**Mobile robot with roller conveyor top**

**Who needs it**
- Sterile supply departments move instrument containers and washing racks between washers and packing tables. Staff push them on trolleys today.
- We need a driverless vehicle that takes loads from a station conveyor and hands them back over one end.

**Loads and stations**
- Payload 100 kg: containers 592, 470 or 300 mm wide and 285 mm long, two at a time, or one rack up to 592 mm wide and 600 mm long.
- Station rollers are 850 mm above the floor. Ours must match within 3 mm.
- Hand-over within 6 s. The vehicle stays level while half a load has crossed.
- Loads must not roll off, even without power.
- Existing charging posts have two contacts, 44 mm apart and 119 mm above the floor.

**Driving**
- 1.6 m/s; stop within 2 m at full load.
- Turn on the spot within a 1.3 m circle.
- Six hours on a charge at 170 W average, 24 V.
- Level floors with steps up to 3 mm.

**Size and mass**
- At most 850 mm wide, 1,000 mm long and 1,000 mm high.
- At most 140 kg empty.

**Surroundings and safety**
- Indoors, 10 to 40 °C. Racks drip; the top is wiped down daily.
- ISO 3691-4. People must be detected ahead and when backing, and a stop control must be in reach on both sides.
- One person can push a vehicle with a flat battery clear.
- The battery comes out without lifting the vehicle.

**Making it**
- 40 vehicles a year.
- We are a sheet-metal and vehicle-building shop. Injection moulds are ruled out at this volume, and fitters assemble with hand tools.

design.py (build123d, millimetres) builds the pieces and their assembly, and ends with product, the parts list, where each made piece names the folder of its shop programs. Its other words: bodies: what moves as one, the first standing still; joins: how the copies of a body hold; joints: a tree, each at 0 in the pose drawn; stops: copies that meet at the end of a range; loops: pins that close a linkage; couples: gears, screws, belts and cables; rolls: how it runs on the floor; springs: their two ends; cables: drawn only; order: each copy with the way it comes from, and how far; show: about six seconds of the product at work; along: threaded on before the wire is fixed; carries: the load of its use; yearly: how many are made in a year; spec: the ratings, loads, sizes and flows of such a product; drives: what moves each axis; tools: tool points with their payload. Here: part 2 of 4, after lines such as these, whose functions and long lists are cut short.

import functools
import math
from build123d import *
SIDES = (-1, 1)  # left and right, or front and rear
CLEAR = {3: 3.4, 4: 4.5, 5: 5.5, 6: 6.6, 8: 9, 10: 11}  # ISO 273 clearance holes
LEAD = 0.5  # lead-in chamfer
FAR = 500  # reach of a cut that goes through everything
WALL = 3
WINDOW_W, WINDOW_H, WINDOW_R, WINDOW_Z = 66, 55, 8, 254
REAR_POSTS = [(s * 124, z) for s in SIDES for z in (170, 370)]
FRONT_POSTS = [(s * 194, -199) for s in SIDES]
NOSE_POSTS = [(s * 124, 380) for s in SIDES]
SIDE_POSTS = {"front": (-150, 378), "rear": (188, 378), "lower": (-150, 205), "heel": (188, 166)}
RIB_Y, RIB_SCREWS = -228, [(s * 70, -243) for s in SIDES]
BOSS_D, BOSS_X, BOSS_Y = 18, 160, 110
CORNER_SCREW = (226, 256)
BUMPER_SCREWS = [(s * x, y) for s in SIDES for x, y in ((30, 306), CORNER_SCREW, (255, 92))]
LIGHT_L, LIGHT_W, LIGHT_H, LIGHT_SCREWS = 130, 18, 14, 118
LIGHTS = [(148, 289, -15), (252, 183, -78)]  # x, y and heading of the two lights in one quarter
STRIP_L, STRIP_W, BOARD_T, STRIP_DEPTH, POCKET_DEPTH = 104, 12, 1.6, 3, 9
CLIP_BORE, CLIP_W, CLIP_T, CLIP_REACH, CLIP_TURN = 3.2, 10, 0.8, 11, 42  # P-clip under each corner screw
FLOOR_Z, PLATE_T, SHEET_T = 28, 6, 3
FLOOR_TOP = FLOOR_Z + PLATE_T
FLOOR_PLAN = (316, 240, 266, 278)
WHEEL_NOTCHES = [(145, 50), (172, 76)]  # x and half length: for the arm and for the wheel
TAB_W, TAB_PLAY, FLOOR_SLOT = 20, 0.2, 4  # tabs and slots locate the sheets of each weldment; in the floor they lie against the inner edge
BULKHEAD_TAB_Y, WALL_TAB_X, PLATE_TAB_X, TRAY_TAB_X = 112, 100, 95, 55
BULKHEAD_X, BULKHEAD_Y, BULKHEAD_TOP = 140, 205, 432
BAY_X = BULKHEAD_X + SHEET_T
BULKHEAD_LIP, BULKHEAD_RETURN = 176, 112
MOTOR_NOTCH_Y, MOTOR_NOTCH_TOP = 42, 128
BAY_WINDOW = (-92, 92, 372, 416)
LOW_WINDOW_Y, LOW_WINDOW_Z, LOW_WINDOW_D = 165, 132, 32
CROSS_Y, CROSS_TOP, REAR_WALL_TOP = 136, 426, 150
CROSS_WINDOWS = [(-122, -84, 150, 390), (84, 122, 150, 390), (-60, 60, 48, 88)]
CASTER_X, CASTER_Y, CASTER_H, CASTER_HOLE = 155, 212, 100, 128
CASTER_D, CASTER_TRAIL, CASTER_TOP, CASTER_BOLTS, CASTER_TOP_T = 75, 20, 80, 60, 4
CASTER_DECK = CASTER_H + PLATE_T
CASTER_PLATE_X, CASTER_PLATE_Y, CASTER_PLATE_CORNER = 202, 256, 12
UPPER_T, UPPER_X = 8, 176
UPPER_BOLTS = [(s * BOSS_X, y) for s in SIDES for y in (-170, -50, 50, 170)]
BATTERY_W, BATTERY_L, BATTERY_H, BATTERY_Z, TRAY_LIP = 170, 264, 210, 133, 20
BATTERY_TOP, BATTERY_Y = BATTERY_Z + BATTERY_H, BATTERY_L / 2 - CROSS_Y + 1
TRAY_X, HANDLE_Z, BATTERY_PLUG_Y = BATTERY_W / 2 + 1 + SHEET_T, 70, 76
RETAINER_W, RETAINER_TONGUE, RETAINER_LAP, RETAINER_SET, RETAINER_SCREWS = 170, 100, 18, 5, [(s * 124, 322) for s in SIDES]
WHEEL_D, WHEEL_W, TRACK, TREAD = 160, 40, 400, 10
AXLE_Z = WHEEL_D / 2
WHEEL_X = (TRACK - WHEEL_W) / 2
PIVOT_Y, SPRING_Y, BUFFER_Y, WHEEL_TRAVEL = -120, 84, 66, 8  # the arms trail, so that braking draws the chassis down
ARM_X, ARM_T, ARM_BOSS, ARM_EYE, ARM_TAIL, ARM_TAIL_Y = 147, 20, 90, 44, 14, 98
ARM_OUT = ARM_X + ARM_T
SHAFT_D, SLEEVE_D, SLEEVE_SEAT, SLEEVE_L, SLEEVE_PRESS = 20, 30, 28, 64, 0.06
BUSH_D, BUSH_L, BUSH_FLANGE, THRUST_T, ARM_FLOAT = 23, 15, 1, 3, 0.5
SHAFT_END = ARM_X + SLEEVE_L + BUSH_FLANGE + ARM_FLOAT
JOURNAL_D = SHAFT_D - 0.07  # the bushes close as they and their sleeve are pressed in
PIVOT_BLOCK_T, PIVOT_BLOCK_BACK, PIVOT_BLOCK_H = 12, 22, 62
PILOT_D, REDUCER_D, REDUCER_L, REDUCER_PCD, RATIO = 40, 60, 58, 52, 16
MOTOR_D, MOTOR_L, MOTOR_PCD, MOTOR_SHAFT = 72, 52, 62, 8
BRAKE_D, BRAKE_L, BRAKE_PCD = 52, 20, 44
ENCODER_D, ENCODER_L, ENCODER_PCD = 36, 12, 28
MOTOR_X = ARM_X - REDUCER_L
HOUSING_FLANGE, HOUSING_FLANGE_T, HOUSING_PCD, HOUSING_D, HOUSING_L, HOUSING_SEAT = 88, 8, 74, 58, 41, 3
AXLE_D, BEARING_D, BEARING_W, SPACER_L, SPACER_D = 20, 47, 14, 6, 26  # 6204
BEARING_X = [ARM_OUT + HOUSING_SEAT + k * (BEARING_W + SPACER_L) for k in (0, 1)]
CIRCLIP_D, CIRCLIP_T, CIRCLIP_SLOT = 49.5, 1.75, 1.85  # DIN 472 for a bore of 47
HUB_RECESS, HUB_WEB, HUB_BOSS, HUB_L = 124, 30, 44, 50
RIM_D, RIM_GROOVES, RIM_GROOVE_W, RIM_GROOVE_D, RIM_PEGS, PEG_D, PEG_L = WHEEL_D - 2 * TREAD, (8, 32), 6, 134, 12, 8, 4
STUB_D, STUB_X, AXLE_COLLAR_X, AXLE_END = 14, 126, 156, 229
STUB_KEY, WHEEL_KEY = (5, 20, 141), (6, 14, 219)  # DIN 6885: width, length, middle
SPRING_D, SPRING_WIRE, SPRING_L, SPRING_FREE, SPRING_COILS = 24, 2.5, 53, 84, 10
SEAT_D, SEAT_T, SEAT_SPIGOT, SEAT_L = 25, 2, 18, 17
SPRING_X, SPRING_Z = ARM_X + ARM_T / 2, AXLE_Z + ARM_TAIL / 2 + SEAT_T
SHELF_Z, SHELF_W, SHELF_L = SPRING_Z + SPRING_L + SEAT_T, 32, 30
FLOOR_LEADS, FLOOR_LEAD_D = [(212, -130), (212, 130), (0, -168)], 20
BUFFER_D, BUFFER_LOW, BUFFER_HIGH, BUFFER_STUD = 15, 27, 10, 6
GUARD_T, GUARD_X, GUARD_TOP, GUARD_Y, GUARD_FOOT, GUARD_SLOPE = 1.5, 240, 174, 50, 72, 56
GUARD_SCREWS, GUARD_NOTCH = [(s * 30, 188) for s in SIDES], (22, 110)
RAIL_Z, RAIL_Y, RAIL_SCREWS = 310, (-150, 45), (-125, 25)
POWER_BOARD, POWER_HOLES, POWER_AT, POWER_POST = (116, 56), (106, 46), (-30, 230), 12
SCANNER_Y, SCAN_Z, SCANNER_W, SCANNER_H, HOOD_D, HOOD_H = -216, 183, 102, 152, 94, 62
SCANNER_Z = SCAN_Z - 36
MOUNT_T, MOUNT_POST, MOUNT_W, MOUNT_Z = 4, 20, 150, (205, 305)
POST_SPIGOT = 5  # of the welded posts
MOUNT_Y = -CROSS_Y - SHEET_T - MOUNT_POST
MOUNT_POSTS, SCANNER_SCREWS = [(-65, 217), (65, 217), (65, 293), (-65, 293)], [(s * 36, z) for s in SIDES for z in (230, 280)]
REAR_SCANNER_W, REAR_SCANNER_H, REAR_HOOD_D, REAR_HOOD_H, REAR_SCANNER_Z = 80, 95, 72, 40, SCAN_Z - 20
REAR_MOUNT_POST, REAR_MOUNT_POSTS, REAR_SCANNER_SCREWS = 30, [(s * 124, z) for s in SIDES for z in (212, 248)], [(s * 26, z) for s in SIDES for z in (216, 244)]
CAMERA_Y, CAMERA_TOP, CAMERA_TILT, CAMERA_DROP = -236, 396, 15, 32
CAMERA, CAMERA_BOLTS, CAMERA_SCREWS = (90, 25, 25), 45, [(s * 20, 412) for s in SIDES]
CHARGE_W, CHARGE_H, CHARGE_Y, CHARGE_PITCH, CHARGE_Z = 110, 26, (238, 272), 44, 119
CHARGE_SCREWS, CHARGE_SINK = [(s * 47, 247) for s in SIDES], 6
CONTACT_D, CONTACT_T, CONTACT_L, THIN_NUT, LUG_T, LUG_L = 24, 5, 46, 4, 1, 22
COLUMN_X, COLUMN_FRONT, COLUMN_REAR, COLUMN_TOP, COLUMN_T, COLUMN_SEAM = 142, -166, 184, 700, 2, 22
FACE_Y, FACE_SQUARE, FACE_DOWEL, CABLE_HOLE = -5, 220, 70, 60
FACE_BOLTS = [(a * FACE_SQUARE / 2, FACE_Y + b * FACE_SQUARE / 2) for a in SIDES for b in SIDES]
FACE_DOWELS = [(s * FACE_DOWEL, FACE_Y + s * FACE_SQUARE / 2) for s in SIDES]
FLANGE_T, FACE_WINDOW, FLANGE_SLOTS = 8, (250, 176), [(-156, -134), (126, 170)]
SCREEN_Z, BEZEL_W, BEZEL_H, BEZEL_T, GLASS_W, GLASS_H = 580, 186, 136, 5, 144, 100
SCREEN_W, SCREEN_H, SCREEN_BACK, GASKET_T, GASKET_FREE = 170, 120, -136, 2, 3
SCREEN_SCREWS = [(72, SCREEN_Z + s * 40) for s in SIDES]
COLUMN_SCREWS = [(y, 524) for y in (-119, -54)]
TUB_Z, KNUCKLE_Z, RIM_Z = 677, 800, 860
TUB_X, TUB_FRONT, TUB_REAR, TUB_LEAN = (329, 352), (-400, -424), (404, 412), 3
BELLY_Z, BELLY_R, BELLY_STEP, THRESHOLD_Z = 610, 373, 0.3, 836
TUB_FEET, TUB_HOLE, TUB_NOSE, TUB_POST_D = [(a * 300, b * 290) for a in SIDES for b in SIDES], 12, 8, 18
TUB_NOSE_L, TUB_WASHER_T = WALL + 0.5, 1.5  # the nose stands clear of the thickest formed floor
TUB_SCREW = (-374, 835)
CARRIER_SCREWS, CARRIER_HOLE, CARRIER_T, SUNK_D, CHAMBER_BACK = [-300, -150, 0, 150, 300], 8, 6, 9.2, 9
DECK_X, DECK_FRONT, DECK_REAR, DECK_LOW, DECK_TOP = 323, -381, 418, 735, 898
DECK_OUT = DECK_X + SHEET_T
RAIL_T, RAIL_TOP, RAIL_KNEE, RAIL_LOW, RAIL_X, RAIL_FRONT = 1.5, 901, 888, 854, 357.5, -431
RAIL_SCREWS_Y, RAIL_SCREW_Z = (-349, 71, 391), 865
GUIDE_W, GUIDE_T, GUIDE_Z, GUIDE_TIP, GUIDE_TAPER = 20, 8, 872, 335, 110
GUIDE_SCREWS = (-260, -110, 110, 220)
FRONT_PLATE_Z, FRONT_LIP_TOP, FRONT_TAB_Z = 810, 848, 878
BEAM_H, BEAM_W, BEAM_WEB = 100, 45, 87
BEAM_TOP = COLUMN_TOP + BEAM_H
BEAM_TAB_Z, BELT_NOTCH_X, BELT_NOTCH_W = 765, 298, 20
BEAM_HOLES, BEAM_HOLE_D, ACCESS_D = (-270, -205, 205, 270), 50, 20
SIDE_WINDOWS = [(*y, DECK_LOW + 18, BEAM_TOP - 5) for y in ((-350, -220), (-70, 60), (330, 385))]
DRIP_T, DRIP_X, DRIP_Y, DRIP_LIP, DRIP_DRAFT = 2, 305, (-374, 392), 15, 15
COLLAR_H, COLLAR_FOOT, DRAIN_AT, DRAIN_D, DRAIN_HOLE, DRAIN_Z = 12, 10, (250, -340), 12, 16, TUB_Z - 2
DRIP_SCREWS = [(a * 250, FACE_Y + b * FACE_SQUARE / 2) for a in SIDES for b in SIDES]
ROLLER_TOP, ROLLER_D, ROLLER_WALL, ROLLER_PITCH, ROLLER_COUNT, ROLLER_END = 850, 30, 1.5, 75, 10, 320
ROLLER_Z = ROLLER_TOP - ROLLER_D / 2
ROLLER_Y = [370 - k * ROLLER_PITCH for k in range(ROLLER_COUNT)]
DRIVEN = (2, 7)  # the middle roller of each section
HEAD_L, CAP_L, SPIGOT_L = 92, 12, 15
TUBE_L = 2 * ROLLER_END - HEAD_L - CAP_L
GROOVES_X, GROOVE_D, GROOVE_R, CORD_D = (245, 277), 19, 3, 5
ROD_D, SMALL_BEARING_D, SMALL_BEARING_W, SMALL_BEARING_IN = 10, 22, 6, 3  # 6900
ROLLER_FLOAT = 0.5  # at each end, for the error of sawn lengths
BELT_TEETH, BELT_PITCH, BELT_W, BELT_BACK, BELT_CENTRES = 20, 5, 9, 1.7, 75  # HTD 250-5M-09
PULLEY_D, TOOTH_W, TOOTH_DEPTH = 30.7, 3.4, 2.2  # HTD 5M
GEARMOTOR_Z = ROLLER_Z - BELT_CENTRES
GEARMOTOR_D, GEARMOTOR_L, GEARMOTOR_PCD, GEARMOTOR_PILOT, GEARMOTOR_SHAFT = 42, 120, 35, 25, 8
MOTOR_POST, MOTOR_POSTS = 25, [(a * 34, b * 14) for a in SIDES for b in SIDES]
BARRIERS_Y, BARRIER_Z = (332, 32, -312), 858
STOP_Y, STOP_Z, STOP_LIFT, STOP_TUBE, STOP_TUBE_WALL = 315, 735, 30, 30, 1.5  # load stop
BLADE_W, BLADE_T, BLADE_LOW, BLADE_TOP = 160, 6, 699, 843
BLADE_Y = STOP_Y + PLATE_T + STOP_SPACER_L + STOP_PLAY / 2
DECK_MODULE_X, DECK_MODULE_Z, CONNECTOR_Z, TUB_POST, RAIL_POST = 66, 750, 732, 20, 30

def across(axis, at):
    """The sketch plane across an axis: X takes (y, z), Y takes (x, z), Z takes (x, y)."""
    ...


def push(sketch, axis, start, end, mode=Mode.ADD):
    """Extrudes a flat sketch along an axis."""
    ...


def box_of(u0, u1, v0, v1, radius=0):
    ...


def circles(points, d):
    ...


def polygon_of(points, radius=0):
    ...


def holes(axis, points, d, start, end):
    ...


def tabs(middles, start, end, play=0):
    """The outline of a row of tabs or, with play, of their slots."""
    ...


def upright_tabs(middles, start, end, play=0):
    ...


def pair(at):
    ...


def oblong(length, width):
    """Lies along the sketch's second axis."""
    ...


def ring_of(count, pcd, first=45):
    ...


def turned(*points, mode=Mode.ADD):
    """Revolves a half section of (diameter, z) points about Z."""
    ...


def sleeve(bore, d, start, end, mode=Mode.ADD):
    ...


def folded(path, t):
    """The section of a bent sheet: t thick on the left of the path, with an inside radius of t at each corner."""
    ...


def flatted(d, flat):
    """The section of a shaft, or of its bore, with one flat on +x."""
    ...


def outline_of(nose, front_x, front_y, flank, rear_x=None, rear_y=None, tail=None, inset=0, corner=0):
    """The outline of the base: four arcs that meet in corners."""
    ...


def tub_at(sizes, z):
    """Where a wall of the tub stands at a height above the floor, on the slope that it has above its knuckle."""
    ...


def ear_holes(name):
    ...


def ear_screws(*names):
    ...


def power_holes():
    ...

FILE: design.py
def make_power_board():
    with BuildPart() as board:
        push(box_of(-POWER_BOARD[0] / 2, POWER_BOARD[0] / 2, -POWER_BOARD[1] / 2, POWER_BOARD[1] / 2, 2), "Z", 0, BOARD_T)
        holes("Z", power_holes(), 3.2, 0, BOARD_T)
    return board.part


# Chassis
def light_places():
    return [Rot(0, 0, turn) * Pos(s * x, y, FLOOR_Z) * Rot(0, 0, s * heading) for turn in (0, 180) for s in SIDES for x, y, heading in LIGHTS]


def clip_places():
    x, y = CORNER_SCREW
    return [Rot(0, 0, turn) * Pos(s * x, y, FLOOR_Z) * Rot(0, 0, 90 - s * CLIP_TURN) * Rot(180, 0, 0) for turn in (0, 180) for s in SIDES]


def light_screws():
    return [place * Pos(s * LIGHT_SCREWS / 2, 0, -LIGHT_H) * Rot(180, 0, 0) for place in light_places() for s in SIDES]


def seen(places, u, v):
    """Two coordinates of each place."""
    return [(getattr(p.position, u), getattr(p.position, v)) for p in places]


CASTERS = [(a * CASTER_X, b * CASTER_Y) for b in SIDES for a in SIDES]
CASTER_SCREWS = [(x + a * CASTER_BOLTS / 2, y + b * CASTER_BOLTS / 2) for x, y in CASTERS for a in SIDES for b in SIDES]


def make_floor_plate():
    with BuildPart() as plate:
        with BuildSketch():
            add(outline_of(*FLOOR_PLAN, corner=12))
            for s in SIDES:
                for x, y in WHEEL_NOTCHES:
                    add(box_of(s * x, s * FAR, -y, y, 6), mode=Mode.SUBTRACT)
                add(upright_tabs(pair(BULKHEAD_TAB_Y), s * BULKHEAD_X, s * (BULKHEAD_X + FLOOR_SLOT), TAB_PLAY), mode=Mode.SUBTRACT)
                add(tabs(pair(WALL_TAB_X), s * CROSS_Y, s * (CROSS_Y + FLOOR_SLOT), TAB_PLAY), mode=Mode.SUBTRACT)
            add(circles(CASTERS, CASTER_HOLE), mode=Mode.SUBTRACT)
            add(circles(FLOOR_LEADS, FLOOR_LEAD_D), mode=Mode.SUBTRACT)
            add(circles([(s * SPRING_X, SPRING_Y) for s in SIDES], 12), mode=Mode.SUBTRACT)  # for the key
        extrude(amount=PLATE_T)
        holes("Z", [(s * x, s * y) for s in SIDES for x, y in BUMPER_SCREWS], CLEAR[5], 0, PLATE_T)
        holes("Z", seen(light_screws(), "X", "Y"), 3, 0, PLATE_T)
        holes("Z", seen(ear_screws("Magnet sensor"), "X", "Y"), 4, 0, PLATE_T)
        holes("Z", [(s * SPRING_X, BUFFER_Y) for s in SIDES], 6, 0, PLATE_T)
    return plate.part


def bulkhead(side):
    flat_y, flat_top, foot = BULKHEAD_Y - 2 * SHEET_T, BULKHEAD_TOP - 2 * SHEET_T, CROSS_Y + SHEET_T
    eared = ear_screws("Computer", "Isolator", "Contactor", "Wheel drive")
    with BuildPart() as wall:
        with BuildSketch(across("X", BULKHEAD_X)):
            add(box_of(-flat_y, flat_y, CASTER_DECK, flat_top))
            add(box_of(-foot, foot, FLOOR_TOP, CASTER_DECK))
            add(tabs(pair(BULKHEAD_TAB_Y), FLOOR_Z + 1, FLOOR_TOP))
            add(tabs([SPRING_Y], SHELF_Z, SHELF_Z + PLATE_T, TAB_PLAY), mode=Mode.SUBTRACT)
            add(box_of(-MOTOR_NOTCH_Y, MOTOR_NOTCH_Y, 0, MOTOR_NOTCH_TOP, 24), mode=Mode.SUBTRACT)
            add(box_of(*BAY_WINDOW, 12), mode=Mode.SUBTRACT)
            add(circles([(s * LOW_WINDOW_Y, LOW_WINDOW_Z) for s in SIDES], LOW_WINDOW_D), mode=Mode.SUBTRACT)
        extrude(amount=SHEET_T)
        push(folded([(BULKHEAD_LIP, BULKHEAD_TOP), (BULKHEAD_X, BULKHEAD_TOP), (BULKHEAD_X, flat_top - 5)], SHEET_T), "Y", 5 - flat_y, flat_y - 5)
        for s in SIDES:
            path = [(BAY_X, s * (flat_y - 5)), (BAY_X, s * BULKHEAD_Y), (BULKHEAD_RETURN, s * BULKHEAD_Y)]
            push(folded(path[::s], SHEET_T), "Z", CASTER_DECK + 6, flat_top - 6)
        holes("Z", UPPER_BOLTS, CLEAR[8], flat_top, BULKHEAD_TOP)
        holes("Z", [(BOSS_X, s * BOSS_Y) for s in SIDES], CLEAR[4], flat_top, BULKHEAD_TOP)
        holes("Y", REAR_POSTS + REAR_MOUNT_POSTS, CLEAR[5], 0, BULKHEAD_Y)
        holes("Y", NOSE_POSTS, CLEAR[5], -BULKHEAD_Y, 0)
        holes("X", [(PIVOT_Y, AXLE_Z)], SHAFT_D + 1, BULKHEAD_X, BAY_X)
        holes("Y", RETAINER_SCREWS, CLEAR[6], 0, BULKHEAD_Y)
        holes("X", [*SIDE_POSTS.values(), *GUARD_SCREWS, *((y, RAIL_Z) for y in RAIL_SCREWS)], CLEAR[5], BULKHEAD_X, BAY_X)
        holes("X", seen([p for p in eared if p.position.X * side > 0], "Y", "Z"), CLEAR[4], BULKHEAD_X, BAY_X)
        if side > 0:
            holes("X", [(POWER_AT[0] + u, POWER_AT[1] + v) for u, v in power_holes()], 4.2, BULKHEAD_X, BAY_X)
        else:
            mirror(about=Plane.YZ, mode=Mode.REPLACE)
    return wall.part


def make_left_bulkhead():
    return bulkhead(-1)


def make_right_bulkhead():
    return bulkhead(1)


def cross_wall(top, windows):
    with BuildSketch() as sketch:
        add(box_of(-BULKHEAD_X, BULKHEAD_X, FLOOR_TOP, top))
        add(tabs(pair(WALL_TAB_X), FLOOR_Z + 1, FLOOR_TOP))
        add(tabs(pair(PLATE_TAB_X), CASTER_H, CASTER_DECK, TAB_PLAY), mode=Mode.SUBTRACT)
        for window in windows:
            add(box_of(*window, 12), mode=Mode.SUBTRACT)
    return sketch.sketch


def make_front_wall():
    with BuildPart() as wall:
        push(cross_wall(CROSS_TOP, CROSS_WINDOWS), "Y", 0, SHEET_T)
        push(tabs(pair(TRAY_TAB_X), BATTERY_Z - SHEET_T, BATTERY_Z, TAB_PLAY), "Y", 0, SHEET_T, Mode.SUBTRACT)
        holes("Y", MOUNT_POSTS, POST_SPIGOT + 0.4, 0, SHEET_T)
        holes("Y", CAMERA_SCREWS, CLEAR[5], 0, SHEET_T)
    return wall.part


def make_rear_wall():
    with BuildPart() as wall:
        push(cross_wall(REAR_WALL_TOP, CROSS_WINDOWS[-1:]), "Y", 0, SHEET_T)
        push(box_of(-TRAY_X - TAB_PLAY, TRAY_X + TAB_PLAY, BATTERY_Z - SHEET_T, FAR, 2 * SHEET_T), "Y", 0, SHEET_T, Mode.SUBTRACT)  # seat of the battery tray
    return wall.part


def caster_plate(end):
    x, y, corner = CASTER_PLATE_X, CASTER_PLATE_Y, CASTER_PLATE_CORNER
    half = [(x, CROSS_Y + SHEET_T), (x, y - corner), (x - corner, y)]
    with BuildPart() as plate:
        push(polygon_of([(u, end * v) for u, v in half + [(-u, v) for u, v in half[::-1]]], 4), "Z", 0, PLATE_T)
        push(tabs(pair(PLATE_TAB_X), end * CROSS_Y, end * (CROSS_Y + SHEET_T)), "Z", 0, PLATE_T)
        holes("Z", CASTER_SCREWS, 6, 0, PLATE_T)
        holes("Z", FRONT_POSTS + RIB_SCREWS + CHARGE_SCREWS, 5, 0, PLATE_T)
        holes("Z", seen(ear_screws("Gyro", "Sounder"), "X", "Y"), 4, 0, PLATE_T)
    return plate.part


def make_front_caster_plate():
    return caster_plate(-1)


def make_rear_caster_plate():
    return caster_plate(1)


def make_battery_tray():
    """Open at the rear, so that the battery slides straight out."""
    with BuildPart() as tray:
        push(folded([(-TRAY_X, TRAY_LIP), (-TRAY_X, 0), (TRAY_X, 0), (TRAY_X, TRAY_LIP)], SHEET_T), "Y", -CROSS_Y, CROSS_Y + 2 * SHEET_T)
        push(tabs(pair(TRAY_TAB_X), -CROSS_Y - SHEET_T, -CROSS_Y), "Z", 0, SHEET_T)
        push(box_of(-55, 55, -95, 95, 15), "Z", 0, SHEET_T, Mode.SUBTRACT)
    return tray.part


def make_pivot_block():
    """Stands in the corner of floor, bulkhead and front wall; the two are reamed in line after welding."""
    with BuildPart() as block:
        push(box_of(-CROSS_Y - PIVOT_Y, PIVOT_BLOCK_BACK, FLOOR_TOP - AXLE_Z, FLOOR_TOP - AXLE_Z + PIVOT_BLOCK_H, 2), "X", -PIVOT_BLOCK_T / 2, PIVOT_BLOCK_T / 2)
        holes("X", [(0, 0)], SHAFT_D, -PIVOT_BLOCK_T, PIVOT_BLOCK_T)
        holes("Y", [(0, 0)], 6, 0, PIVOT_BLOCK_BACK)
    return block.part


def make_spring_shelf():
    with BuildPart() as shelf:
        with BuildSketch() as sketch:
            add(box_of(BAY_X - SPRING_X, BAY_X - SPRING_X + SHELF_L, -SHELF_W / 2, SHELF_W / 2))
            fillet(sketch.vertices().group_by(Axis.X)[-1], 8)
            add(upright_tabs([0], BULKHEAD_X - SPRING_X, BAY_X - SPRING_X))
        extrude(amount=PLATE_T)
        holes("Z", [(0, 0)], CLEAR[6], 0, PLATE_T)
    return shelf.part


def make_upper_plate():
    with BuildPart() as plate:
        push(box_of(-UPPER_X, UPPER_X, -BULKHEAD_Y, BULKHEAD_Y, 15), "Z", 0, UPPER_T)
        holes("Z", UPPER_BOLTS + FACE_BOLTS, CLEAR[8], 0, UPPER_T)
        holes("Z", [(a * BOSS_X, b * BOSS_Y) for a in SIDES for b in SIDES], CLEAR[4], 0, UPPER_T)
        holes("Z", FACE_DOWELS, 8.2, 0, UPPER_T)
        holes("Z", [(0, FACE_Y)], CABLE_HOLE, 0, UPPER_T)
    return plate.part


def grommet(opening, t):
    """Lines an opening in a wall that lies under z = 0."""
    with BuildPart() as part:
        push(opening, "Z", -t - 1, 0)
        push(offset(opening, 3, mode=Mode.PRIVATE), "Z", 0, 1.5)
        push(offset(opening, -1.5, mode=Mode.PRIVATE), "Z", -t - 1, 1.5, Mode.SUBTRACT)
    return part.part


def make_battery():
    back = BATTERY_L / 2
    with BuildPart() as battery:
        push(box_of(-BATTERY_W / 2, BATTERY_W / 2, -back, back, 6), "Z", 0, BATTERY_H)
        chamfer(battery.edges().group_by(Axis.Z)[0], 3)
        push(box_of(-45, 45, BATTERY_PLUG_Y - 28, BATTERY_PLUG_Y + 28, 4), "Z", BATTERY_H, BATTERY_H + 24)  # keyed connector for load, charge and bus
        push(folded([(50, BATTERY_H), (50, BATTERY_H + 28), (-50, BATTERY_H + 28), (-50, BATTERY_H)], 3), "Y", -7, 7)  # handle to carry it
        push(folded([(50, back), (50, back + 36), (-50, back + 36), (-50, back)], 3), "Z", HANDLE_Z - 7, HANDLE_Z + 7)  # handle to draw it out
    return battery.part


def make_battery_retainer():
    """Its tongue lies on the battery, its two tabs behind it; the origin is on the bulkheads' rear edge, level with the battery's top."""
    x, z = RETAINER_SCREWS[1][0], RETAINER_SCREWS[1][1] - BATTERY_TOP
    back = BATTERY_Y + BATTERY_L / 2 + 0.5 - BULKHEAD_Y
    with BuildPart() as retainer:
        push(folded([(SHEET_T, -12), (SHEET_T, SHEET_T), (back + 12, SHEET_T)], SHEET_T), "X", -RETAINER_W / 2, RETAINER_W / 2)
        push(box_of(-RETAINER_TONGUE / 2, RETAINER_TONGUE / 2, back - RETAINER_LAP, back + 20, 4), "Z", 0, SHEET_T)
        for s in SIDES:
            push(folded([(back + 12, SHEET_T), (back, SHEET_T), (back, -20)], SHEET_T), "X", s * (RETAINER_TONGUE / 2 + 5), s * RETAINER_W / 2)
        push(box_of(-x - 12, x + 12, z - 12, z + 12, 5), "Y", 0, SHEET_T)
        with BuildSketch(across("Y", SHEET_T)):  # slots, to set it down on the battery
            with Locations(*((s * x, z) for s in SIDES)):
                SlotCenterToCenter(RETAINER_SET, CLEAR[6], rotation=90)
        extrude(amount=SHEET_T, mode=Mode.SUBTRACT)
    return retainer.part


def make_charge_block():
    """Its top lies just under the battery's way out."""
    with BuildPart() as block:
        push(box_of(-CHARGE_W / 2, CHARGE_W / 2, 0, CHARGE_Y[1] - CHARGE_Y[0], 3), "Z", 0, CHARGE_H)
        with Locations(*((x, y - CHARGE_Y[0], CHARGE_H) for x, y in CHARGE_SCREWS)):
            CounterBoreHole(CLEAR[5] / 2, 5, CHARGE_SINK)
        holes("Y", [(s * CHARGE_PITCH / 2, CHARGE_Z - CASTER_DECK) for s in SIDES], 8.2, 0, FAR)
    return block.part


def make_charge_contact():
    with BuildPart() as contact:
        turned((0, -CONTACT_L), (6.4, -CONTACT_L), (8, 0.8 - CONTACT_L), (8, 0), (CONTACT_D, 0), (CONTACT_D, CONTACT_T - 1.5), (CONTACT_D - 3, CONTACT_T), (0, CONTACT_T))
    return contact.part


def make_contact_lug():
    """Ring terminal M8 for 4 mm2; its barrel lies along x."""
    with BuildPart() as lug:
        push(circles([(0, 0)], 14), "Z", 0, LUG_T)
        push(box_of(0, LUG_L, -3, 3), "Z", 0, LUG_T)
        push(circles([(0, 3.5)], 6.6), "X", LUG_L - 10, LUG_L)
        holes("Z", [(0, 0)], 8.4, 0, LUG_T)
    return lug.part


def welded_post(thread, length):
    """Stands with its spigot in a hole of the sheet."""
    with BuildPart() as boss:
        turned((0, -SHEET_T), (POST_SPIGOT, -SHEET_T), (POST_SPIGOT, 0), (2 * thread, 0), (2 * thread, length), (0, length))
        holes("Z", [(0, 0)], thread, length - 11, length)
        holes("Z", [(0, 0)], thread - PITCH[thread], length - 14, length)
    return boss.part


def make_mount_post():
    return welded_post(5, MOUNT_POST)


def make_scanner_mount():
    with BuildPart() as mount:
        push(box_of(-MOUNT_W / 2, MOUNT_W / 2, *MOUNT_Z, 8), "Y", -MOUNT_T, 0)
        holes("Y", MOUNT_POSTS + SCANNER_SCREWS, CLEAR[5], -MOUNT_T, 0)
    return mount.part


def make_scanner_body():
    """Safety laser scanner, hung with its hood down; the origin is the middle of the hood's end."""
    back = MOUNT_Y - MOUNT_T - SCANNER_Y
    with BuildPart() as body:
        push(box_of(-SCANNER_W / 2, SCANNER_W / 2, -back, back, 10), "Z", HOOD_H, SCANNER_H)
        push(box_of(-30, 30, 10, back - 5, 4), "Z", SCANNER_H, SCANNER_H + 14)  # system plug
        push(box_of(-17, 17, WINDOW_Z - SCANNER_Z - 20, WINDOW_Z - SCANNER_Z + 12, 4), "Y", -back, 1 - back, Mode.SUBTRACT)
        holes("Y", [(x, z - SCANNER_Z) for x, z in SCANNER_SCREWS], 5, back - 10, back)
    return body.part


def make_scanner_display():
    with BuildPart() as display:
        push(box_of(-17, 17, -20, 12, 4), "Z", 0, 1)
    return display.part


def make_rear_scanner_mount():
    (x, low), (_, high) = REAR_MOUNT_POSTS[2:]
    with BuildPart() as mount:
        push(box_of(-x - 10, x + 10, low - 10, high + 10, 8), "Y", 0, MOUNT_T)
        holes("Y", REAR_MOUNT_POSTS + REAR_SCANNER_SCREWS, CLEAR[5], 0, MOUNT_T)
    return mount.part


def make_rear_scanner_body():
    """Watches the way while the vehicle backs into a station or turns; the origin is the middle of the hood's end."""
    half = REAR_SCANNER_W / 2
    with BuildPart() as body:
        push(box_of(-half, half, -half, half, 8), "Z", REAR_HOOD_H, REAR_SCANNER_H)
        push(box_of(-14, 14, 3 - half, 19 - half, 3), "Z", REAR_SCANNER_H, REAR_SCANNER_H + 10)  # system plug
        holes("Y", [(x, z - REAR_SCANNER_Z) for x, z in REAR_SCANNER_SCREWS], 5, -half, 10 - half)
    return body.part


def scanner_hood(d, height, rim):
    with BuildPart() as hood:
        turned((0, 0), (d - 24, 0), (d - 18, 4), (d - 4, height - rim), (d, height - rim), (d, height), (0, height))
    return hood.part


CAMERA_PLACE = Pos(0, CAMERA_Y, CAMERA_TOP) * Rot(CAMERA_TILT, 0, 0) * Pos(0, 0, -CAMERA_DROP) * Rot(90, 0, 0)


def make_camera_bracket():
    wall, foot = -CROSS_Y - SHEET_T, CAMERA_PLACE * Pos(0, -CAMERA[1] / 2, 0)
    with BuildPart() as bracket:
        push(folded([(wall - SHEET_T, CROSS_TOP - 4), (wall - SHEET_T, CAMERA_TOP), (CAMERA_Y, CAMERA_TOP), (foot.position.Y, foot.position.Z)], SHEET_T), "X", -32, 32)
        holes("Y", CAMERA_SCREWS, CLEAR[5], wall - SHEET_T, wall)
        with Locations(*(CAMERA_PLACE * Pos(s * CAMERA_BOLTS / 2, 0, 0) for s in SIDES)):
            Hole(CLEAR[3] / 2, SHEET_T + 1)
    return bracket.part


def make_camera():
    width, height, depth = CAMERA
    with BuildPart() as camera:
        push(box_of(-width / 2, width / 2, -height / 2, height / 2, 10), "Z", 0, depth)
        holes("Z", [(x, 0) for x in (-30, -10, 10, 30)], 9, depth - 1, depth)
        holes("Z", [(s * CAMERA_BOLTS / 2, 0) for s in SIDES], 3, 0, 7)
    return camera.part


def make_caster_top():
    """Twin-wheel swivel caster; the origin lies on the floor under the swivel."""
    with BuildPart() as top:
        push(box_of(-CASTER_TOP / 2, CASTER_TOP / 2, -CASTER_TOP / 2, CASTER_TOP / 2, 8), "Z", CASTER_H - CASTER_TOP_T, CASTER_H)
        push(circles([(0, 0)], 58), "Z", CASTER_H - 9, CASTER_H - CASTER_TOP_T)
        push(circles([(0, 0)], 14), "Z", CASTER_H - 18, CASTER_H - 9)
        holes("Z", [(a * CASTER_BOLTS / 2, b * CASTER_BOLTS / 2) for a in SIDES for b in SIDES], CLEAR[6], CASTER_H - CASTER_TOP_T, CASTER_H)
    return top.part


def make_caster_fork():
    axle = (CASTER_TRAIL, CASTER_D / 2)
    with BuildPart() as fork:
        push(circles([(0, 0)], 58), "Z", CASTER_H - 21, CASTER_H - 9)
        with BuildSketch(across("X", -8)):
            add(polygon_of([(-22, CASTER_H - 21), (axle[0] - 10, axle[1] - 9), (axle[0] + 13, axle[1]), (24, CASTER_H - 21)]))
            add(circles([axle], 27))
        extrude(amount=16)
        holes("Z", [(0, 0)], 14.1, CASTER_H - 18, CASTER_H)
        holes("X", [axle], 10.1, -8, 8)
    return fork.part


def make_caster_wheels():
    half = [(10, 8.2), (26, 8.2), (26, 10), (CASTER_D - 5, 10), (CASTER_D, 12.5), (CASTER_D, 21.5), (CASTER_D - 5, 24), (54, 24), (50, 21), (20, 21), (18, 24), (0, 24)]
    with BuildPart() as wheels:
        turned(*[(d, -z) for d, z in half[::-1]], *half)
    return wheels.part


# Drive unit. Each piece has its z along the axle, outward.
def make_swing_arm():
    lean = math.asin((ARM_BOSS - ARM_EYE) / 2 / PIVOT_Y)
    flank = [(d / 2 * math.cos(lean), y + d / 2 * math.sin(lean)) for d, y in ((ARM_BOSS, 0), (ARM_EYE, PIVOT_Y))]
    with BuildPart() as arm:
        with BuildSketch() as sketch:
            Circle(ARM_BOSS / 2)
            add(circles([(0, PIVOT_Y)], ARM_EYE))
            add(polygon_of(flank + [(-x, y) for x, y in flank[::-1]]))
            add(box_of(-ARM_TAIL / 2, ARM_TAIL / 2, 0, ARM_TAIL_Y, 3))
            fillet(sketch.vertices().filter_by_position(Axis.Y, ARM_BOSS / 4, ARM_BOSS / 2 - 0.1), 12)
        extrude(amount=ARM_T)
        for at, d in (((0, 0), PILOT_D), ((0, PIVOT_Y), SLEEVE_SEAT)):
            with Locations(Pos(*at, ARM_T)):
                CounterSinkHole(d / 2, d / 2 + LEAD, counter_sink_angle=90)
        with Locations(*(Pos(*p, ARM_T) for p in ring_of(4, REDUCER_PCD, 0))):
            CounterBoreHole(CLEAR[5] / 2, 4.75, 6)
        holes("Z", ring_of(4, HOUSING_PCD), 6, 0, ARM_T)
        holes("X", [(SPRING_Y, ARM_T / 2)], CLEAR[6], -FAR, FAR)
    return arm.part


def make_pivot_shaft():
    """Bright bar h9 with a turned journal for each arm. It runs through both pivot blocks, and keeps the two wheels parallel."""
    half = [(SHAFT_D, BULKHEAD_X), (JOURNAL_D, BAY_X), (JOURNAL_D, SHAFT_END - 2 * LEAD), (JOURNAL_D - 2 * LEAD, SHAFT_END), (0, SHAFT_END)]
    with BuildPart() as shaft:
        turned(*[(d, -z) for d, z in half[::-1]], *half)
        for s in SIDES:
            holes("Z", [(0, 0)], 8, s * SHAFT_END, s * (SHAFT_END - 20))
            holes("Z", [(0, 0)], 6.8, s * SHAFT_END, s * (SHAFT_END - 24))
    return shaft.part


def make_pivot_sleeve():
    """Pressed into the arm's eye; it sets the bushes on both sides of the wheel's plane."""
    seat = SLEEVE_SEAT + SLEEVE_PRESS
    with BuildPart() as part:
        turned((BUSH_D + 2 * LEAD, 0), (seat - 2 * LEAD, 0), (seat, LEAD), (seat, ARM_T), (SLEEVE_D, ARM_T), (SLEEVE_D, SLEEVE_L),
               (BUSH_D + 2 * LEAD, SLEEVE_L), (BUSH_D, SLEEVE_L - LEAD), (BUSH_D, LEAD))
    return part.part


def make_pivot_bush():
    with BuildPart() as bush:
        turned((SHAFT_D + 0.08, -BUSH_L), (BUSH_D + 0.06, -BUSH_L), (BUSH_D + 0.06, 0), (SLEEVE_D, 0), (SLEEVE_D, BUSH_FLANGE), (SHAFT_D + 0.08, BUSH_FLANGE))
    return bush.part


def make_bearing_housing():
    groove = BEARING_X[1] + BEARING_W - ARM_OUT
    with BuildPart() as housing:
        turned((32, -5), (PILOT_D - 0.03 - 2 * LEAD, -5), (PILOT_D - 0.03, LEAD - 5), (PILOT_D - 0.03, 0), (HOUSING_FLANGE, 0), (HOUSING_FLANGE, HOUSING_FLANGE_T),
               (HOUSING_D, HOUSING_FLANGE_T), (HOUSING_D, HOUSING_L - LEAD), (HOUSING_D - 2 * LEAD, HOUSING_L), (BEARING_D + 2 * LEAD, HOUSING_L),
               (BEARING_D, HOUSING_L - LEAD), (BEARING_D, HOUSING_SEAT), (32, HOUSING_SEAT))
        sleeve(BEARING_D - 1, CIRCLIP_D, groove, groove + CIRCLIP_SLOT, Mode.SUBTRACT)
        holes("Z", ring_of(4, HOUSING_PCD), CLEAR[6], 0, HOUSING_FLANGE_T)
    return housing.part

def key_outline(key):
    return oblong(key[1], key[0])


def make_axle():
    """z is the distance from the middle of the vehicle."""
    shoulder, stub = BEARING_X[0], STUB_D - 0.02
    with BuildPart() as axle:
        turned((0, STUB_X), (stub - 2 * LEAD, STUB_X), (stub, STUB_X + LEAD), (stub, AXLE_COLLAR_X), (SPACER_D, AXLE_COLLAR_X), (SPACER_D, shoulder),
               (AXLE_D, shoulder), (AXLE_D, AXLE_END - LEAD), (AXLE_D - 2 * LEAD, AXLE_END), (0, AXLE_END))
        holes("Z", [(0, 0)], 8, AXLE_END - 18, AXLE_END)
        holes("Z", [(0, 0)], 6.8, AXLE_END - 23, AXLE_END)
        for key, d in ((STUB_KEY, STUB_D), (WHEEL_KEY, AXLE_D)):
            push(Pos(0, key[2]) * key_outline(key), "X", key_floor(key, d), d, Mode.SUBTRACT)
    return axle.part


def key_floor(key, d):
    return d / 2 - key[0] / 2 - 0.5  # DIN 6885 seat depth


def parallel_key(key):
    with BuildPart() as part:
        push(key_outline(key), "X", 0, key[0])
    return part.part


def keyway(key, d):
    return box_of(0, key_floor(key, d) + key[0] + 0.3, -key[0] / 2, key[0] / 2)


def ring(bore, d, length):
    with BuildPart() as part:
        sleeve(bore, d, 0, length)
    return part.part


def make_inner_spacer():
    return ring(AXLE_D + 0.2, SPACER_D, SPACER_L)


def make_outer_spacer():
    return ring(41, BEARING_D - 0.2, SPACER_L)


def make_end_washer():
    return ring(8.5, 30, 3)


def make_circlip():
    with BuildPart() as clip:
        sleeve(41, CIRCLIP_D, 0, CIRCLIP_T)
        push(box_of(0, CIRCLIP_D, -5, 5), "Z", 0, CIRCLIP_T, Mode.SUBTRACT)
    return clip.part


def rim_keys():
    """Two grooves lock the tread sideways, and a ring of blind holes carries its torque."""
    with BuildPart() as keys:
        for z in RIM_GROOVES:
            sleeve(RIM_GROOVE_D, RIM_D + 1, z - RIM_GROOVE_W / 2, z + RIM_GROOVE_W / 2)
        with Locations((0, 0, WHEEL_W / 2)), PolarLocations(RIM_D / 2 - PEG_L, RIM_PEGS, start_angle=180 / RIM_PEGS):
            Cylinder(PEG_D / 2, PEG_L + 1, rotation=(0, 90, 0), align=(Align.CENTER, Align.CENTER, Align.MIN))
    return keys.part


def make_wheel_hub():
    with BuildPart() as hub:
        turned((AXLE_D + 2 * LEAD, HUB_WEB), (HUB_RECESS, HUB_WEB), (HUB_RECESS, 1), (HUB_RECESS + 2, 0), (RIM_D, 0), (RIM_D, WHEEL_W), (HUB_BOSS, WHEEL_W),
               (HUB_BOSS, HUB_L - 1), (HUB_BOSS - 2, HUB_L), (AXLE_D, HUB_L), (AXLE_D, HUB_WEB + LEAD))
        push(keyway(WHEEL_KEY, AXLE_D), "Z", HUB_WEB, HUB_L, Mode.SUBTRACT)
        add(rim_keys(), mode=Mode.SUBTRACT)
    return hub.part


def make_tread():
    """Polyurethane, cast on the blasted and primed rim."""
    bore, r = RIM_D / 2, WHEEL_D / 2
    with BuildPart() as tread:
        with BuildSketch(Plane.XZ):
            with BuildLine():
                crowned = ThreePointArc((r - 1, 2), (r, WHEEL_W / 2), (r - 1, WHEEL_W - 2))
                Polyline(crowned @ 1, (r - 3, WHEEL_W), (bore, WHEEL_W), (bore, 0), (r - 3, 0), crowned @ 0)
            make_face()
        revolve(axis=Axis.Z)
        add(rim_keys())
    return tread.part


def make_reducer_case():
    with BuildPart() as case:
        turned((44, 0), (MOTOR_D, 0), (MOTOR_D, 10), (REDUCER_D, 10), (REDUCER_D, REDUCER_L), (PILOT_D - 0.02, REDUCER_L), (PILOT_D - 0.02, REDUCER_L + 3),
               (SPACER_D, REDUCER_L + 3), (SPACER_D, 44), (44, 44))
        holes("Z", ring_of(4, MOTOR_PCD), 4, 0, 10)
        holes("Z", ring_of(4, REDUCER_PCD, 0), 5, REDUCER_L - 10, REDUCER_L)
    return case.part


def make_reducer_output():
    floor, end = STUB_X - 2 - MOTOR_X, AXLE_COLLAR_X - 1 - MOTOR_X
    with BuildPart() as output:
        turned((0, 30), (43, 30), (43, 43.9), (SPACER_D - 0.06, 43.9), (SPACER_D - 0.06, end), (STUB_D, end), (STUB_D, floor), (0, floor))
        push(keyway(STUB_KEY, STUB_D), "Z", floor, end, Mode.SUBTRACT)
    return output.part


def make_reducer_sun():
    with BuildPart() as sun:
        push(circles([(0, 0)], 20), "Z", 4, 29.9)
        push(flatted(MOTOR_SHAFT, 0.5), "Z", 4, 20, Mode.SUBTRACT)
    return sun.part


def make_motor_stator():
    with BuildPart() as stator:
        turned((8.06, 0), (MOTOR_D, 0), (MOTOR_D, MOTOR_L), (43.98, MOTOR_L), (43.98, MOTOR_L + 2), (8.06, MOTOR_L + 2), (8.06, MOTOR_L - 7), (36, MOTOR_L - 7), (36, 7), (8.06, 7))
        push(box_of(-7, 7, 10, 26), "Y", -41, -30)  # socket
        holes("Z", ring_of(4, MOTOR_PCD), CLEAR[4], 0, MOTOR_L)
        holes("Z", ring_of(3, BRAKE_PCD, 90), 3, 0, 7)
    return stator.part


def make_motor_rotor():
    with BuildPart() as rotor:
        push(circles([(0, 0)], 35), "Z", 7.1, MOTOR_L - 7.1)
        push(circles([(0, 0)], MOTOR_SHAFT), "Z", -1, MOTOR_L + 3)
        push(flatted(MOTOR_SHAFT, 0.5), "Z", -BRAKE_L - ENCODER_L + 3, MOTOR_L + 20)
    return rotor.part


def make_brake_body():
    with BuildPart() as body:
        turned((14, 0), (BRAKE_D, 0), (BRAKE_D, BRAKE_L), (37, BRAKE_L), (37, BRAKE_L - 3), (37, 12), (14, 12))
        push(box_of(-4, 4, 2, 10), "Y", -32, -24)  # socket
        holes("Z", ring_of(3, BRAKE_PCD, 90), CLEAR[3], 0, BRAKE_L)
        holes("Z", ring_of(2, ENCODER_PCD, 0), 3, 0, 6)
    return body.part


def shaft_disc(d, start, end):
    with BuildPart() as disc:
        push(circles([(0, 0)], d), "Z", start, end)
        push(flatted(MOTOR_SHAFT, 0.5), "Z", start, end, Mode.SUBTRACT)
    return disc.part


def make_encoder_body():
    with BuildPart() as body:
        turned((0, 0), (ENCODER_D, 0), (ENCODER_D, ENCODER_L), (21, ENCODER_L), (21, 2), (0, 2))
        push(box_of(-4, 4, 1, 8), "Y", -24, -16)  # socket
        holes("Z", ring_of(2, ENCODER_PCD, 0), CLEAR[3], 0, ENCODER_L)
    return body.part


def make_wheel_spring():
    return ring(SPRING_D - 2 * SPRING_WIRE, SPRING_D, SPRING_L)


def make_spring_seat():
    with BuildPart() as seat:
        turned((6, 0), (SEAT_D, 0), (SEAT_D, SEAT_T), (SEAT_SPIGOT, SEAT_T), (SEAT_SPIGOT, SEAT_L - 2), (SEAT_SPIGOT - 3, SEAT_L), (6, SEAT_L))
    return seat.part


def buffer(height):
    with BuildPart() as part:
        turned((0, -BUFFER_STUD), (6, -BUFFER_STUD), (6, 0), (BUFFER_D, 0), (BUFFER_D, height - 3), (BUFFER_D - 4, height), (0, height))
    return part.part


def make_wheel_guard():
    flat, slope, skirt = GUARD_Y - 3, math.radians(GUARD_SLOPE), 88
    reach, drop = GUARD_Y + skirt * math.cos(slope), GUARD_TOP + GUARD_T - skirt * math.sin(slope)
    top = GUARD_TOP + GUARD_T
    with BuildPart() as guard:
        push(folded([(GUARD_X, top - 8), (GUARD_X, top), (BAY_X + GUARD_T, top), (BAY_X + GUARD_T, GUARD_SCREWS[0][1] + 8)], GUARD_T), "Y", -flat, flat)
        push(folded([(reach, drop), (GUARD_Y, top), (-GUARD_Y, top), (-reach, drop)], GUARD_T), "X", WHEEL_X - 4, GUARD_X - 5)
        half = [(flat, top - 6), (reach, drop), (reach, GUARD_FOOT)]
        push(polygon_of(half + [(-y, z) for y, z in half[::-1]]), "X", GUARD_X - GUARD_T, GUARD_X)
        push(box_of(-GUARD_NOTCH[0], GUARD_NOTCH[0], 0, GUARD_NOTCH[1], 20), "X", GUARD_X - GUARD_T, GUARD_X, Mode.SUBTRACT)  # for the axle's end screw
        holes("X", GUARD_SCREWS, CLEAR[5], BAY_X, BAY_X + GUARD_T)
    return guard.part


# Inside the column
def make_column_flange():
    with BuildPart() as flange:
        with BuildSketch():
            add(box_of(-COLUMN_X, COLUMN_X, COLUMN_FRONT, COLUMN_REAR, 2 * COLUMN_T))
            with Locations((0, FACE_Y)):
                RectangleRounded(*FACE_WINDOW, 20, mode=Mode.SUBTRACT)
            for slot in FLANGE_SLOTS:
                add(box_of(-FACE_SQUARE / 2, FACE_SQUARE / 2, *slot, 10), mode=Mode.SUBTRACT)
        extrude(amount=FLANGE_T)
        holes("Z", FACE_BOLTS + FACE_DOWELS, 8, 0, FLANGE_T)
    return flange.part


def screen_bracket(side):
    inside, (_, low), (_, high) = COLUMN_X - COLUMN_T, *SCREEN_SCREWS
    z = COLUMN_SCREWS[0][1]
    with BuildPart() as bracket:
        push(folded([(inside - 24, SCREEN_BACK), (inside, SCREEN_BACK), (inside, COLUMN_SCREWS[1][0] + 12)], COLUMN_T), "Z", z - 12, low + 12)
        push(polygon_of([(60, z - 12), (inside - 10, z - 12), (inside - 10, low + 12), (86, high + 10), (60, high + 10)]), "Y", SCREEN_BACK, SCREEN_BACK + COLUMN_T)
        holes("Y", SCREEN_SCREWS, CLEAR[4], SCREEN_BACK, SCREEN_BACK + COLUMN_T)
        holes("X", COLUMN_SCREWS, CLEAR[4], inside - COLUMN_T, inside)
        if side < 0:
            mirror(about=Plane.YZ, mode=Mode.REPLACE)
    return bracket.part


def make_left_screen_bracket():
    return screen_bracket(-1)


def make_right_screen_bracket():
    return screen_bracket(1)


def make_screen_gasket():
    """Closed-cell foam, drawn free; the bezel squeezes it by a third."""
    with BuildPart() as gasket:
        with BuildSketch():
            RectangleRounded(BEZEL_W - 1, BEZEL_H - 1, 4)
            RectangleRounded(SCREEN_W + 1, SCREEN_H + 1, 3, mode=Mode.SUBTRACT)
        extrude(amount=GASKET_FREE)
    return gasket.part


# Deck frame
MOTOR_SCREWS = [(ROLLER_Y[k] + u, GEARMOTOR_Z + v) for k in DRIVEN for u, v in MOTOR_POSTS]
BARRIER_SCREWS = [(y + s * 12, BARRIER_Z) for y in BARRIERS_Y for s in SIDES]
FOOT_Z = TUB_Z + WALL + TUB_POST


def side_plate(side):
    front, rear = DECK_FRONT - SHEET_T, DECK_REAR - RAIL_T
    with BuildPart() as plate:
        push(polygon_of([(front, DECK_LOW), (rear - 14, DECK_LOW), (rear - 14, THRESHOLD_Z + 2), (rear, THRESHOLD_Z + 2), (rear, DECK_TOP), (front, DECK_TOP)], 1.5), "X", DECK_X, DECK_OUT)
        for x, y in TUB_FEET[2:]:
            push(folded([(x - 14, FOOT_Z), (DECK_OUT, FOOT_Z), (DECK_OUT, DECK_LOW + 5)], SHEET_T), "Y", y - 20, y + 20)
        holes("Z", TUB_FEET, TUB_NOSE + 0.4, FOOT_Z, FOOT_Z + SHEET_T)
        holes("X", [(y, ROLLER_Z) for y in ROLLER_Y], CLEAR[6], DECK_X, DECK_OUT)
        holes("X", [(y, RAIL_SCREW_Z) for y in RAIL_SCREWS_Y], POST_SPIGOT + 0.4, DECK_X, DECK_OUT)
        holes("X", [TUB_SCREW, *((y, GUIDE_Z) for y in GUIDE_SCREWS)], CLEAR[4], DECK_X, DECK_OUT)
        with BuildSketch(across("X", DECK_X)):  # seats of the beams, the front plate and the stop tube
            for s in SIDES:
                add(upright_tabs([BEAM_TAB_Z], FACE_Y + s * BEAM_WEB, FACE_Y + s * (BEAM_WEB + SHEET_T), TAB_PLAY))
            add(upright_tabs([FRONT_TAB_Z], front - 1, DECK_FRONT, TAB_PLAY))
            with Locations((STOP_Y - STOP_TUBE / 2 - TAB_PLAY, BEAM_TOP - STOP_TUBE / 2 + TAB_PLAY)):  # the tube lies in the lower rear corner
                RectangleRounded(STOP_TUBE + 2 * TAB_PLAY, STOP_TUBE + 2 * TAB_PLAY, 2 * STOP_TUBE_WALL)
        extrude(amount=SHEET_T, mode=Mode.SUBTRACT)
        for window in SIDE_WINDOWS:
            push(box_of(*window, 12), "X", DECK_X, DECK_OUT, Mode.SUBTRACT)
        if side < 0:  # carries the gearmotors and the light barriers
            with BuildSketch(across("X", DECK_X)):
                with Locations(*MOTOR_SCREWS):
                    SlotCenterToCenter(3, CLEAR[5], rotation=90)
            extrude(amount=SHEET_T, mode=Mode.SUBTRACT)
            holes("X", [(y, BARRIER_Z) for y in BARRIERS_Y], 9, DECK_X, DECK_OUT)
            holes("X", BARRIER_SCREWS, 3, DECK_X, DECK_OUT)
            mirror(about=Plane.YZ, mode=Mode.REPLACE)
    return plate.part


def make_left_side_plate():
    return side_plate(-1)


def make_right_side_plate():
    return side_plate(1)


def make_front_plate():
    """Folded to a channel whose lip lies behind the tub's wall and takes the bumper's screws."""
    lip = [(tub_at(TUB_FRONT, z) + WALL + 0.05, z) for z in (FRONT_LIP_TOP, FRONT_PLATE_Z)]
    with BuildPart() as plate:
        push(folded([*lip, (DECK_FRONT, FRONT_PLATE_Z), (DECK_FRONT, DECK_TOP)], SHEET_T), "X", -DECK_X, DECK_X)
        push(upright_tabs([FRONT_TAB_Z], -DECK_OUT, DECK_OUT), "Y", DECK_FRONT - SHEET_T, DECK_FRONT)
        with Locations(*(STRIP * facing("+Y", x, 0, 0) for x in CARRIER_SCREWS)):
            Hole(CLEAR[5] / 2, WALL + SHEET_T + 1)
    return plate.part


def make_guide_strip():
    """Keeps the load off the roller ends; x = 0 is the side plate."""
    with BuildPart() as strip:
        push(polygon_of([(0, DECK_FRONT + 1), (GUIDE_W, DECK_FRONT + 1), (GUIDE_W, GUIDE_TIP - GUIDE_TAPER), (3, GUIDE_TIP), (0, GUIDE_TIP)]), "Z", -GUIDE_T / 2, GUIDE_T / 2)
        holes("X", [(y, 0) for y in GUIDE_SCREWS], 4, 0, 11)
        holes("X", [(y, 0) for y in GUIDE_SCREWS], 3.3, 0, 14)
    return strip.part


def make_cross_beam():
    """The rear beam, about the middle of the column's face; the front one is the same, turned round."""
    line, tip = FACE_SQUARE / 2, BEAM_WEB + BEAM_W
    eared = [(s * DECK_MODULE_X, DECK_MODULE_Z - COLUMN_TOP + v) for s in SIDES for _, v in ear_holes("Deck module")]
    eared += [(u - DECK_MODULE_X, CONNECTOR_Z - COLUMN_TOP) for u, _ in ear_holes("Deck connector")]
    with BuildPart() as beam:
        push(folded([(tip, BEAM_H), (BEAM_WEB, BEAM_H), (BEAM_WEB, 0), (tip, 0)], SHEET_T), "X", -DECK_X, DECK_X)
        push(upright_tabs([BEAM_TAB_Z - COLUMN_TOP], -DECK_OUT, DECK_OUT), "Y", BEAM_WEB, BEAM_WEB + SHEET_T)
        for s in SIDES:
            push(box_of(s * BELT_NOTCH_X, s * FAR, tip - BELT_NOTCH_W, FAR, 5), "Z", BEAM_H - SHEET_T, BEAM_H, Mode.SUBTRACT)  # clears the toothed belt
        holes("Z", [(s * line, line) for s in SIDES], CLEAR[8], 0, SHEET_T)
        holes("Z", [(FACE_DOWEL, line)], 8.2, 0, SHEET_T)
        holes("Z", [(s * line, line + 2) for s in SIDES], ACCESS_D + 4, BEAM_H - SHEET_T, BEAM_H)
        holes("Z", [(x, y - FACE_Y) for x, y in DRIP_SCREWS], CLEAR[4], BEAM_H - SHEET_T, BEAM_H)
        holes("Y", [(x, BEAM_H / 2) for x in BEAM_HOLES], BEAM_HOLE_D, BEAM_WEB, BEAM_WEB + SHEET_T)
        holes("Y", eared, CLEAR[4], BEAM_WEB, BEAM_WEB + SHEET_T)
    return beam.part


def blade_slot(grow=0):
    return box_of(-BLADE_W / 2 - 2 - grow, BLADE_W / 2 + 2 + grow, BLADE_Y - 2 - grow, BLADE_Y + BLADE_T + 2 + grow, 4.5 + grow)


def tray_body(inset=0, top=DRIP_LIP):
    """A pan with closed corners, and a collar round the blade."""
    (front, rear), slope = DRIP_Y, math.tan(math.radians(DRIP_DRAFT))
    side = inset / math.cos(math.radians(DRIP_DRAFT))
    with BuildPart() as collar:
        loft([across("Z", z) * blade_slot(COLLAR_FOOT - z * slope + side) for z in (-1, COLLAR_H + inset)], ruled=True)
        fillet(collar.edges().group_by(Axis.Z)[-1], 5 + inset)
    with BuildPart() as body:
        plans = [(z, (DRIP_LIP - z) * slope + side) for z in (inset, top)]
        loft([across("Z", z) * box_of(cut - DRIP_X, DRIP_X - cut, front + cut, rear - cut, 24 - cut) for z, cut in plans], ruled=True)
        add(collar.part, mode=Mode.SUBTRACT)
        fillet(body.edges().group_by(Axis.Z)[0], 6 - inset)
    return body.part


def make_drip_tray():
    with BuildPart() as tray:
        add(tray_body())
        add(tray_body(DRIP_T, DRIP_LIP + 5), mode=Mode.SUBTRACT)
        push(blade_slot(), "Z", 0, DRIP_LIP, Mode.SUBTRACT)
        holes("Z", FACE_BOLTS, ACCESS_D, 0, DRIP_T)
        holes("Z", DRIP_SCREWS, CLEAR[5], 0, DRIP_T)
        holes("Z", [DRAIN_AT], DRAIN_D, 0, DRIP_T)
    return tray.part


def make_drain_tube():
    """Leads from the tray through the tub's floor, where it is emptied; z = 0 is the tray's floor."""
    end = DRAIN_Z - BEAM_TOP - DRIP_T
    with BuildPart() as tube:
        turned((DRAIN_D - 3, end), (DRAIN_D - 0.2, end), (DRAIN_D - 0.2, 0), (DRAIN_D + 10, 0), (DRAIN_D + 8, 0.8), (DRAIN_D - 3, 0.8))
    return tube.part


def make_drain_plug():
    with BuildPart() as plug:
        turned((0, -4), (DRAIN_D + 2, -4), (DRAIN_D + 2, 0), (DRAIN_D - 2.6, 0), (DRAIN_D - 2.6, 6), (DRAIN_D - 4, 8), (0, 8))
    return plug.part


def make_rail_post():
    return welded_post(4, RAIL_POST)


def make_tray_plug():
    with BuildPart() as plug:
        turned((0, -4), (ACCESS_D - 2, -4), (ACCESS_D, -2.5), (ACCESS_D, 0), (ACCESS_D + 6, 0), (ACCESS_D + 5, 2), (0, 2))
    return plug.part


def make_tub_post():
    """Its nose takes the screw's pull, so that the tub can shift and grow by 2 each way; z = 0 lies on the tub's floor."""
    with BuildPart() as post:
        turned((6, -TUB_NOSE_L), (TUB_NOSE, -TUB_NOSE_L), (TUB_NOSE, 0), (TUB_POST_D, 0), (TUB_POST_D, TUB_POST), (TUB_NOSE, TUB_POST), (TUB_NOSE, TUB_POST + SHEET_T),
               (0, TUB_POST + SHEET_T), (0, 14), (5, 14), (5, 10), (6, 10))
    return post.part


def make_tub_spacer():
    y, z = TUB_SCREW
    with BuildPart() as spacer:
        push(circles([(0, 0)], 12), "X", 0, 40)
        push(polygon_of([(0, -10), *((tub_at(TUB_X, z + v) - WALL - DECK_OUT - 0.1, v) for v in (-10, 10)), (0, 10)]), "Y", -10, 10, Mode.INTERSECT)
        holes("X", [(0, 0)], CLEAR[4], 0, 40)
    return spacer.part


# Rollers. Each piece has its z along the roller; heads and caps start at the tube's end.
TUBE_BORE = ROLLER_D - 2 * ROLLER_WALL


def make_roller_tube():
    return ring(TUBE_BORE, ROLLER_D, TUBE_L)


def roller_end(length, d):
    """A spigot for the tube, and a seat for the bearing at the outer end."""
    spigot, seat, bore = TUBE_BORE - 0.2, length - SMALL_BEARING_IN - SMALL_BEARING_W, SMALL_BEARING_D - 0.015  # N7, as the outer ring turns
    turned((12, -SPIGOT_L), (spigot - 2, -SPIGOT_L), (spigot, 1 - SPIGOT_L), (spigot, 0), (d, 0), (d, length - LEAD), (d - 2 * LEAD, length),
           (bore + 2 * LEAD, length), (bore, length - LEAD), (bore, seat), (18, seat), (18, seat - 1), (12, seat - 1))


def make_roller_head():
    with BuildPart() as head:
        roller_end(HEAD_L, ROLLER_D)
        with BuildSketch(Plane.XZ):
            with Locations(*((GROOVE_D / 2 + GROOVE_R + 5, x - ROLLER_END + HEAD_L) for x in GROOVES_X)):
                SlotCenterToCenter(10, 2 * GROOVE_R)
        revolve(axis=Axis.Z, mode=Mode.SUBTRACT)
    return head.part


def make_roller_cap():
    with BuildPart() as cap:
        roller_end(CAP_L, ROLLER_D)
    return cap.part


def tooth_gaps():
    with BuildSketch() as sketch:
        with PolarLocations(PULLEY_D / 2 - TOOTH_DEPTH + TOOTH_W / 2 + 1, BELT_TEETH):
            SlotCenterToCenter(2, TOOTH_W)
    return sketch.sketch


def make_toothed_cap():
    with BuildPart() as cap:
        roller_end(CAP_L, PULLEY_D)
        push(tooth_gaps(), "Z", 1, CAP_L, Mode.SUBTRACT)
    return cap.part


def make_labyrinth():
    """Shields the bearing and spaces its inner ring from the side plate."""
    length = DECK_X - ROLLER_END + SMALL_BEARING_IN - ROLLER_FLOAT
    with BuildPart() as cap:
        turned((ROD_D + 0.1, 0), (13, 0), (13, 0.8), (SMALL_BEARING_D - 1, 0.8), (SMALL_BEARING_D - 1, SMALL_BEARING_IN + 0.8), (26, SMALL_BEARING_IN + 0.8), (26, length), (ROD_D + 0.1, length))
    return cap.part


def make_roller_axle():
    """Bright bar h9, a sliding fit in the inner rings, which stand still."""
    with BuildPart() as axle:
        push(circles([(0, 0)], ROD_D), "Z", -DECK_X, DECK_X)
        for s in SIDES:
            holes("Z", [(0, 0)], 6, *sorted((s * DECK_X, s * (DECK_X - 12))))
            holes("Z", [(0, 0)], 5, *sorted((s * DECK_X, s * (DECK_X - 16))))
    return axle.part


def make_round_belt():
    with BuildPart() as belt:
        with BuildSketch(mode=Mode.PRIVATE) as loop:
            SlotCenterToCenter(ROLLER_PITCH, GROOVE_D + CORD_D, rotation=90)
        with BuildSketch(Plane.XZ):
            with Locations(((GROOVE_D + CORD_D) / 2, 0)):
                Circle(CORD_D / 2)
        sweep(path=loop.sketch.wire())
    return belt.part


def make_toothed_belt():
    with BuildPart() as belt:
        with BuildSketch(Plane.XY.offset(-BELT_W / 2)):
            SlotCenterToCenter(BELT_CENTRES, PULLEY_D + 2 * BELT_BACK)
            SlotCenterToCenter(BELT_CENTRES, PULLEY_D, mode=Mode.SUBTRACT)
            with GridLocations(BELT_PITCH, PULLEY_D - 1, 11, 2):
                Circle(1.5)
        extrude(amount=BELT_W)
    return belt.part


def make_motor_pulley():
    """z = 0 is the end of its hub."""
    with BuildPart() as pulley:
        push(circles([(0, 0)], PULLEY_D), "Z", 7, 18)
        push(tooth_gaps(), "Z", 7, 18, Mode.SUBTRACT)
        for d, start, end in ((20, 0, 6), (35, 6, 7), (35, 18, 19)):
            push(circles([(0, 0)], d), "Z", start, end)
        holes("Z", [(0, 0)], GEARMOTOR_SHAFT, 0, 19)
        holes("X", [(0, 3)], 4, 0, 10)
    return pulley.part
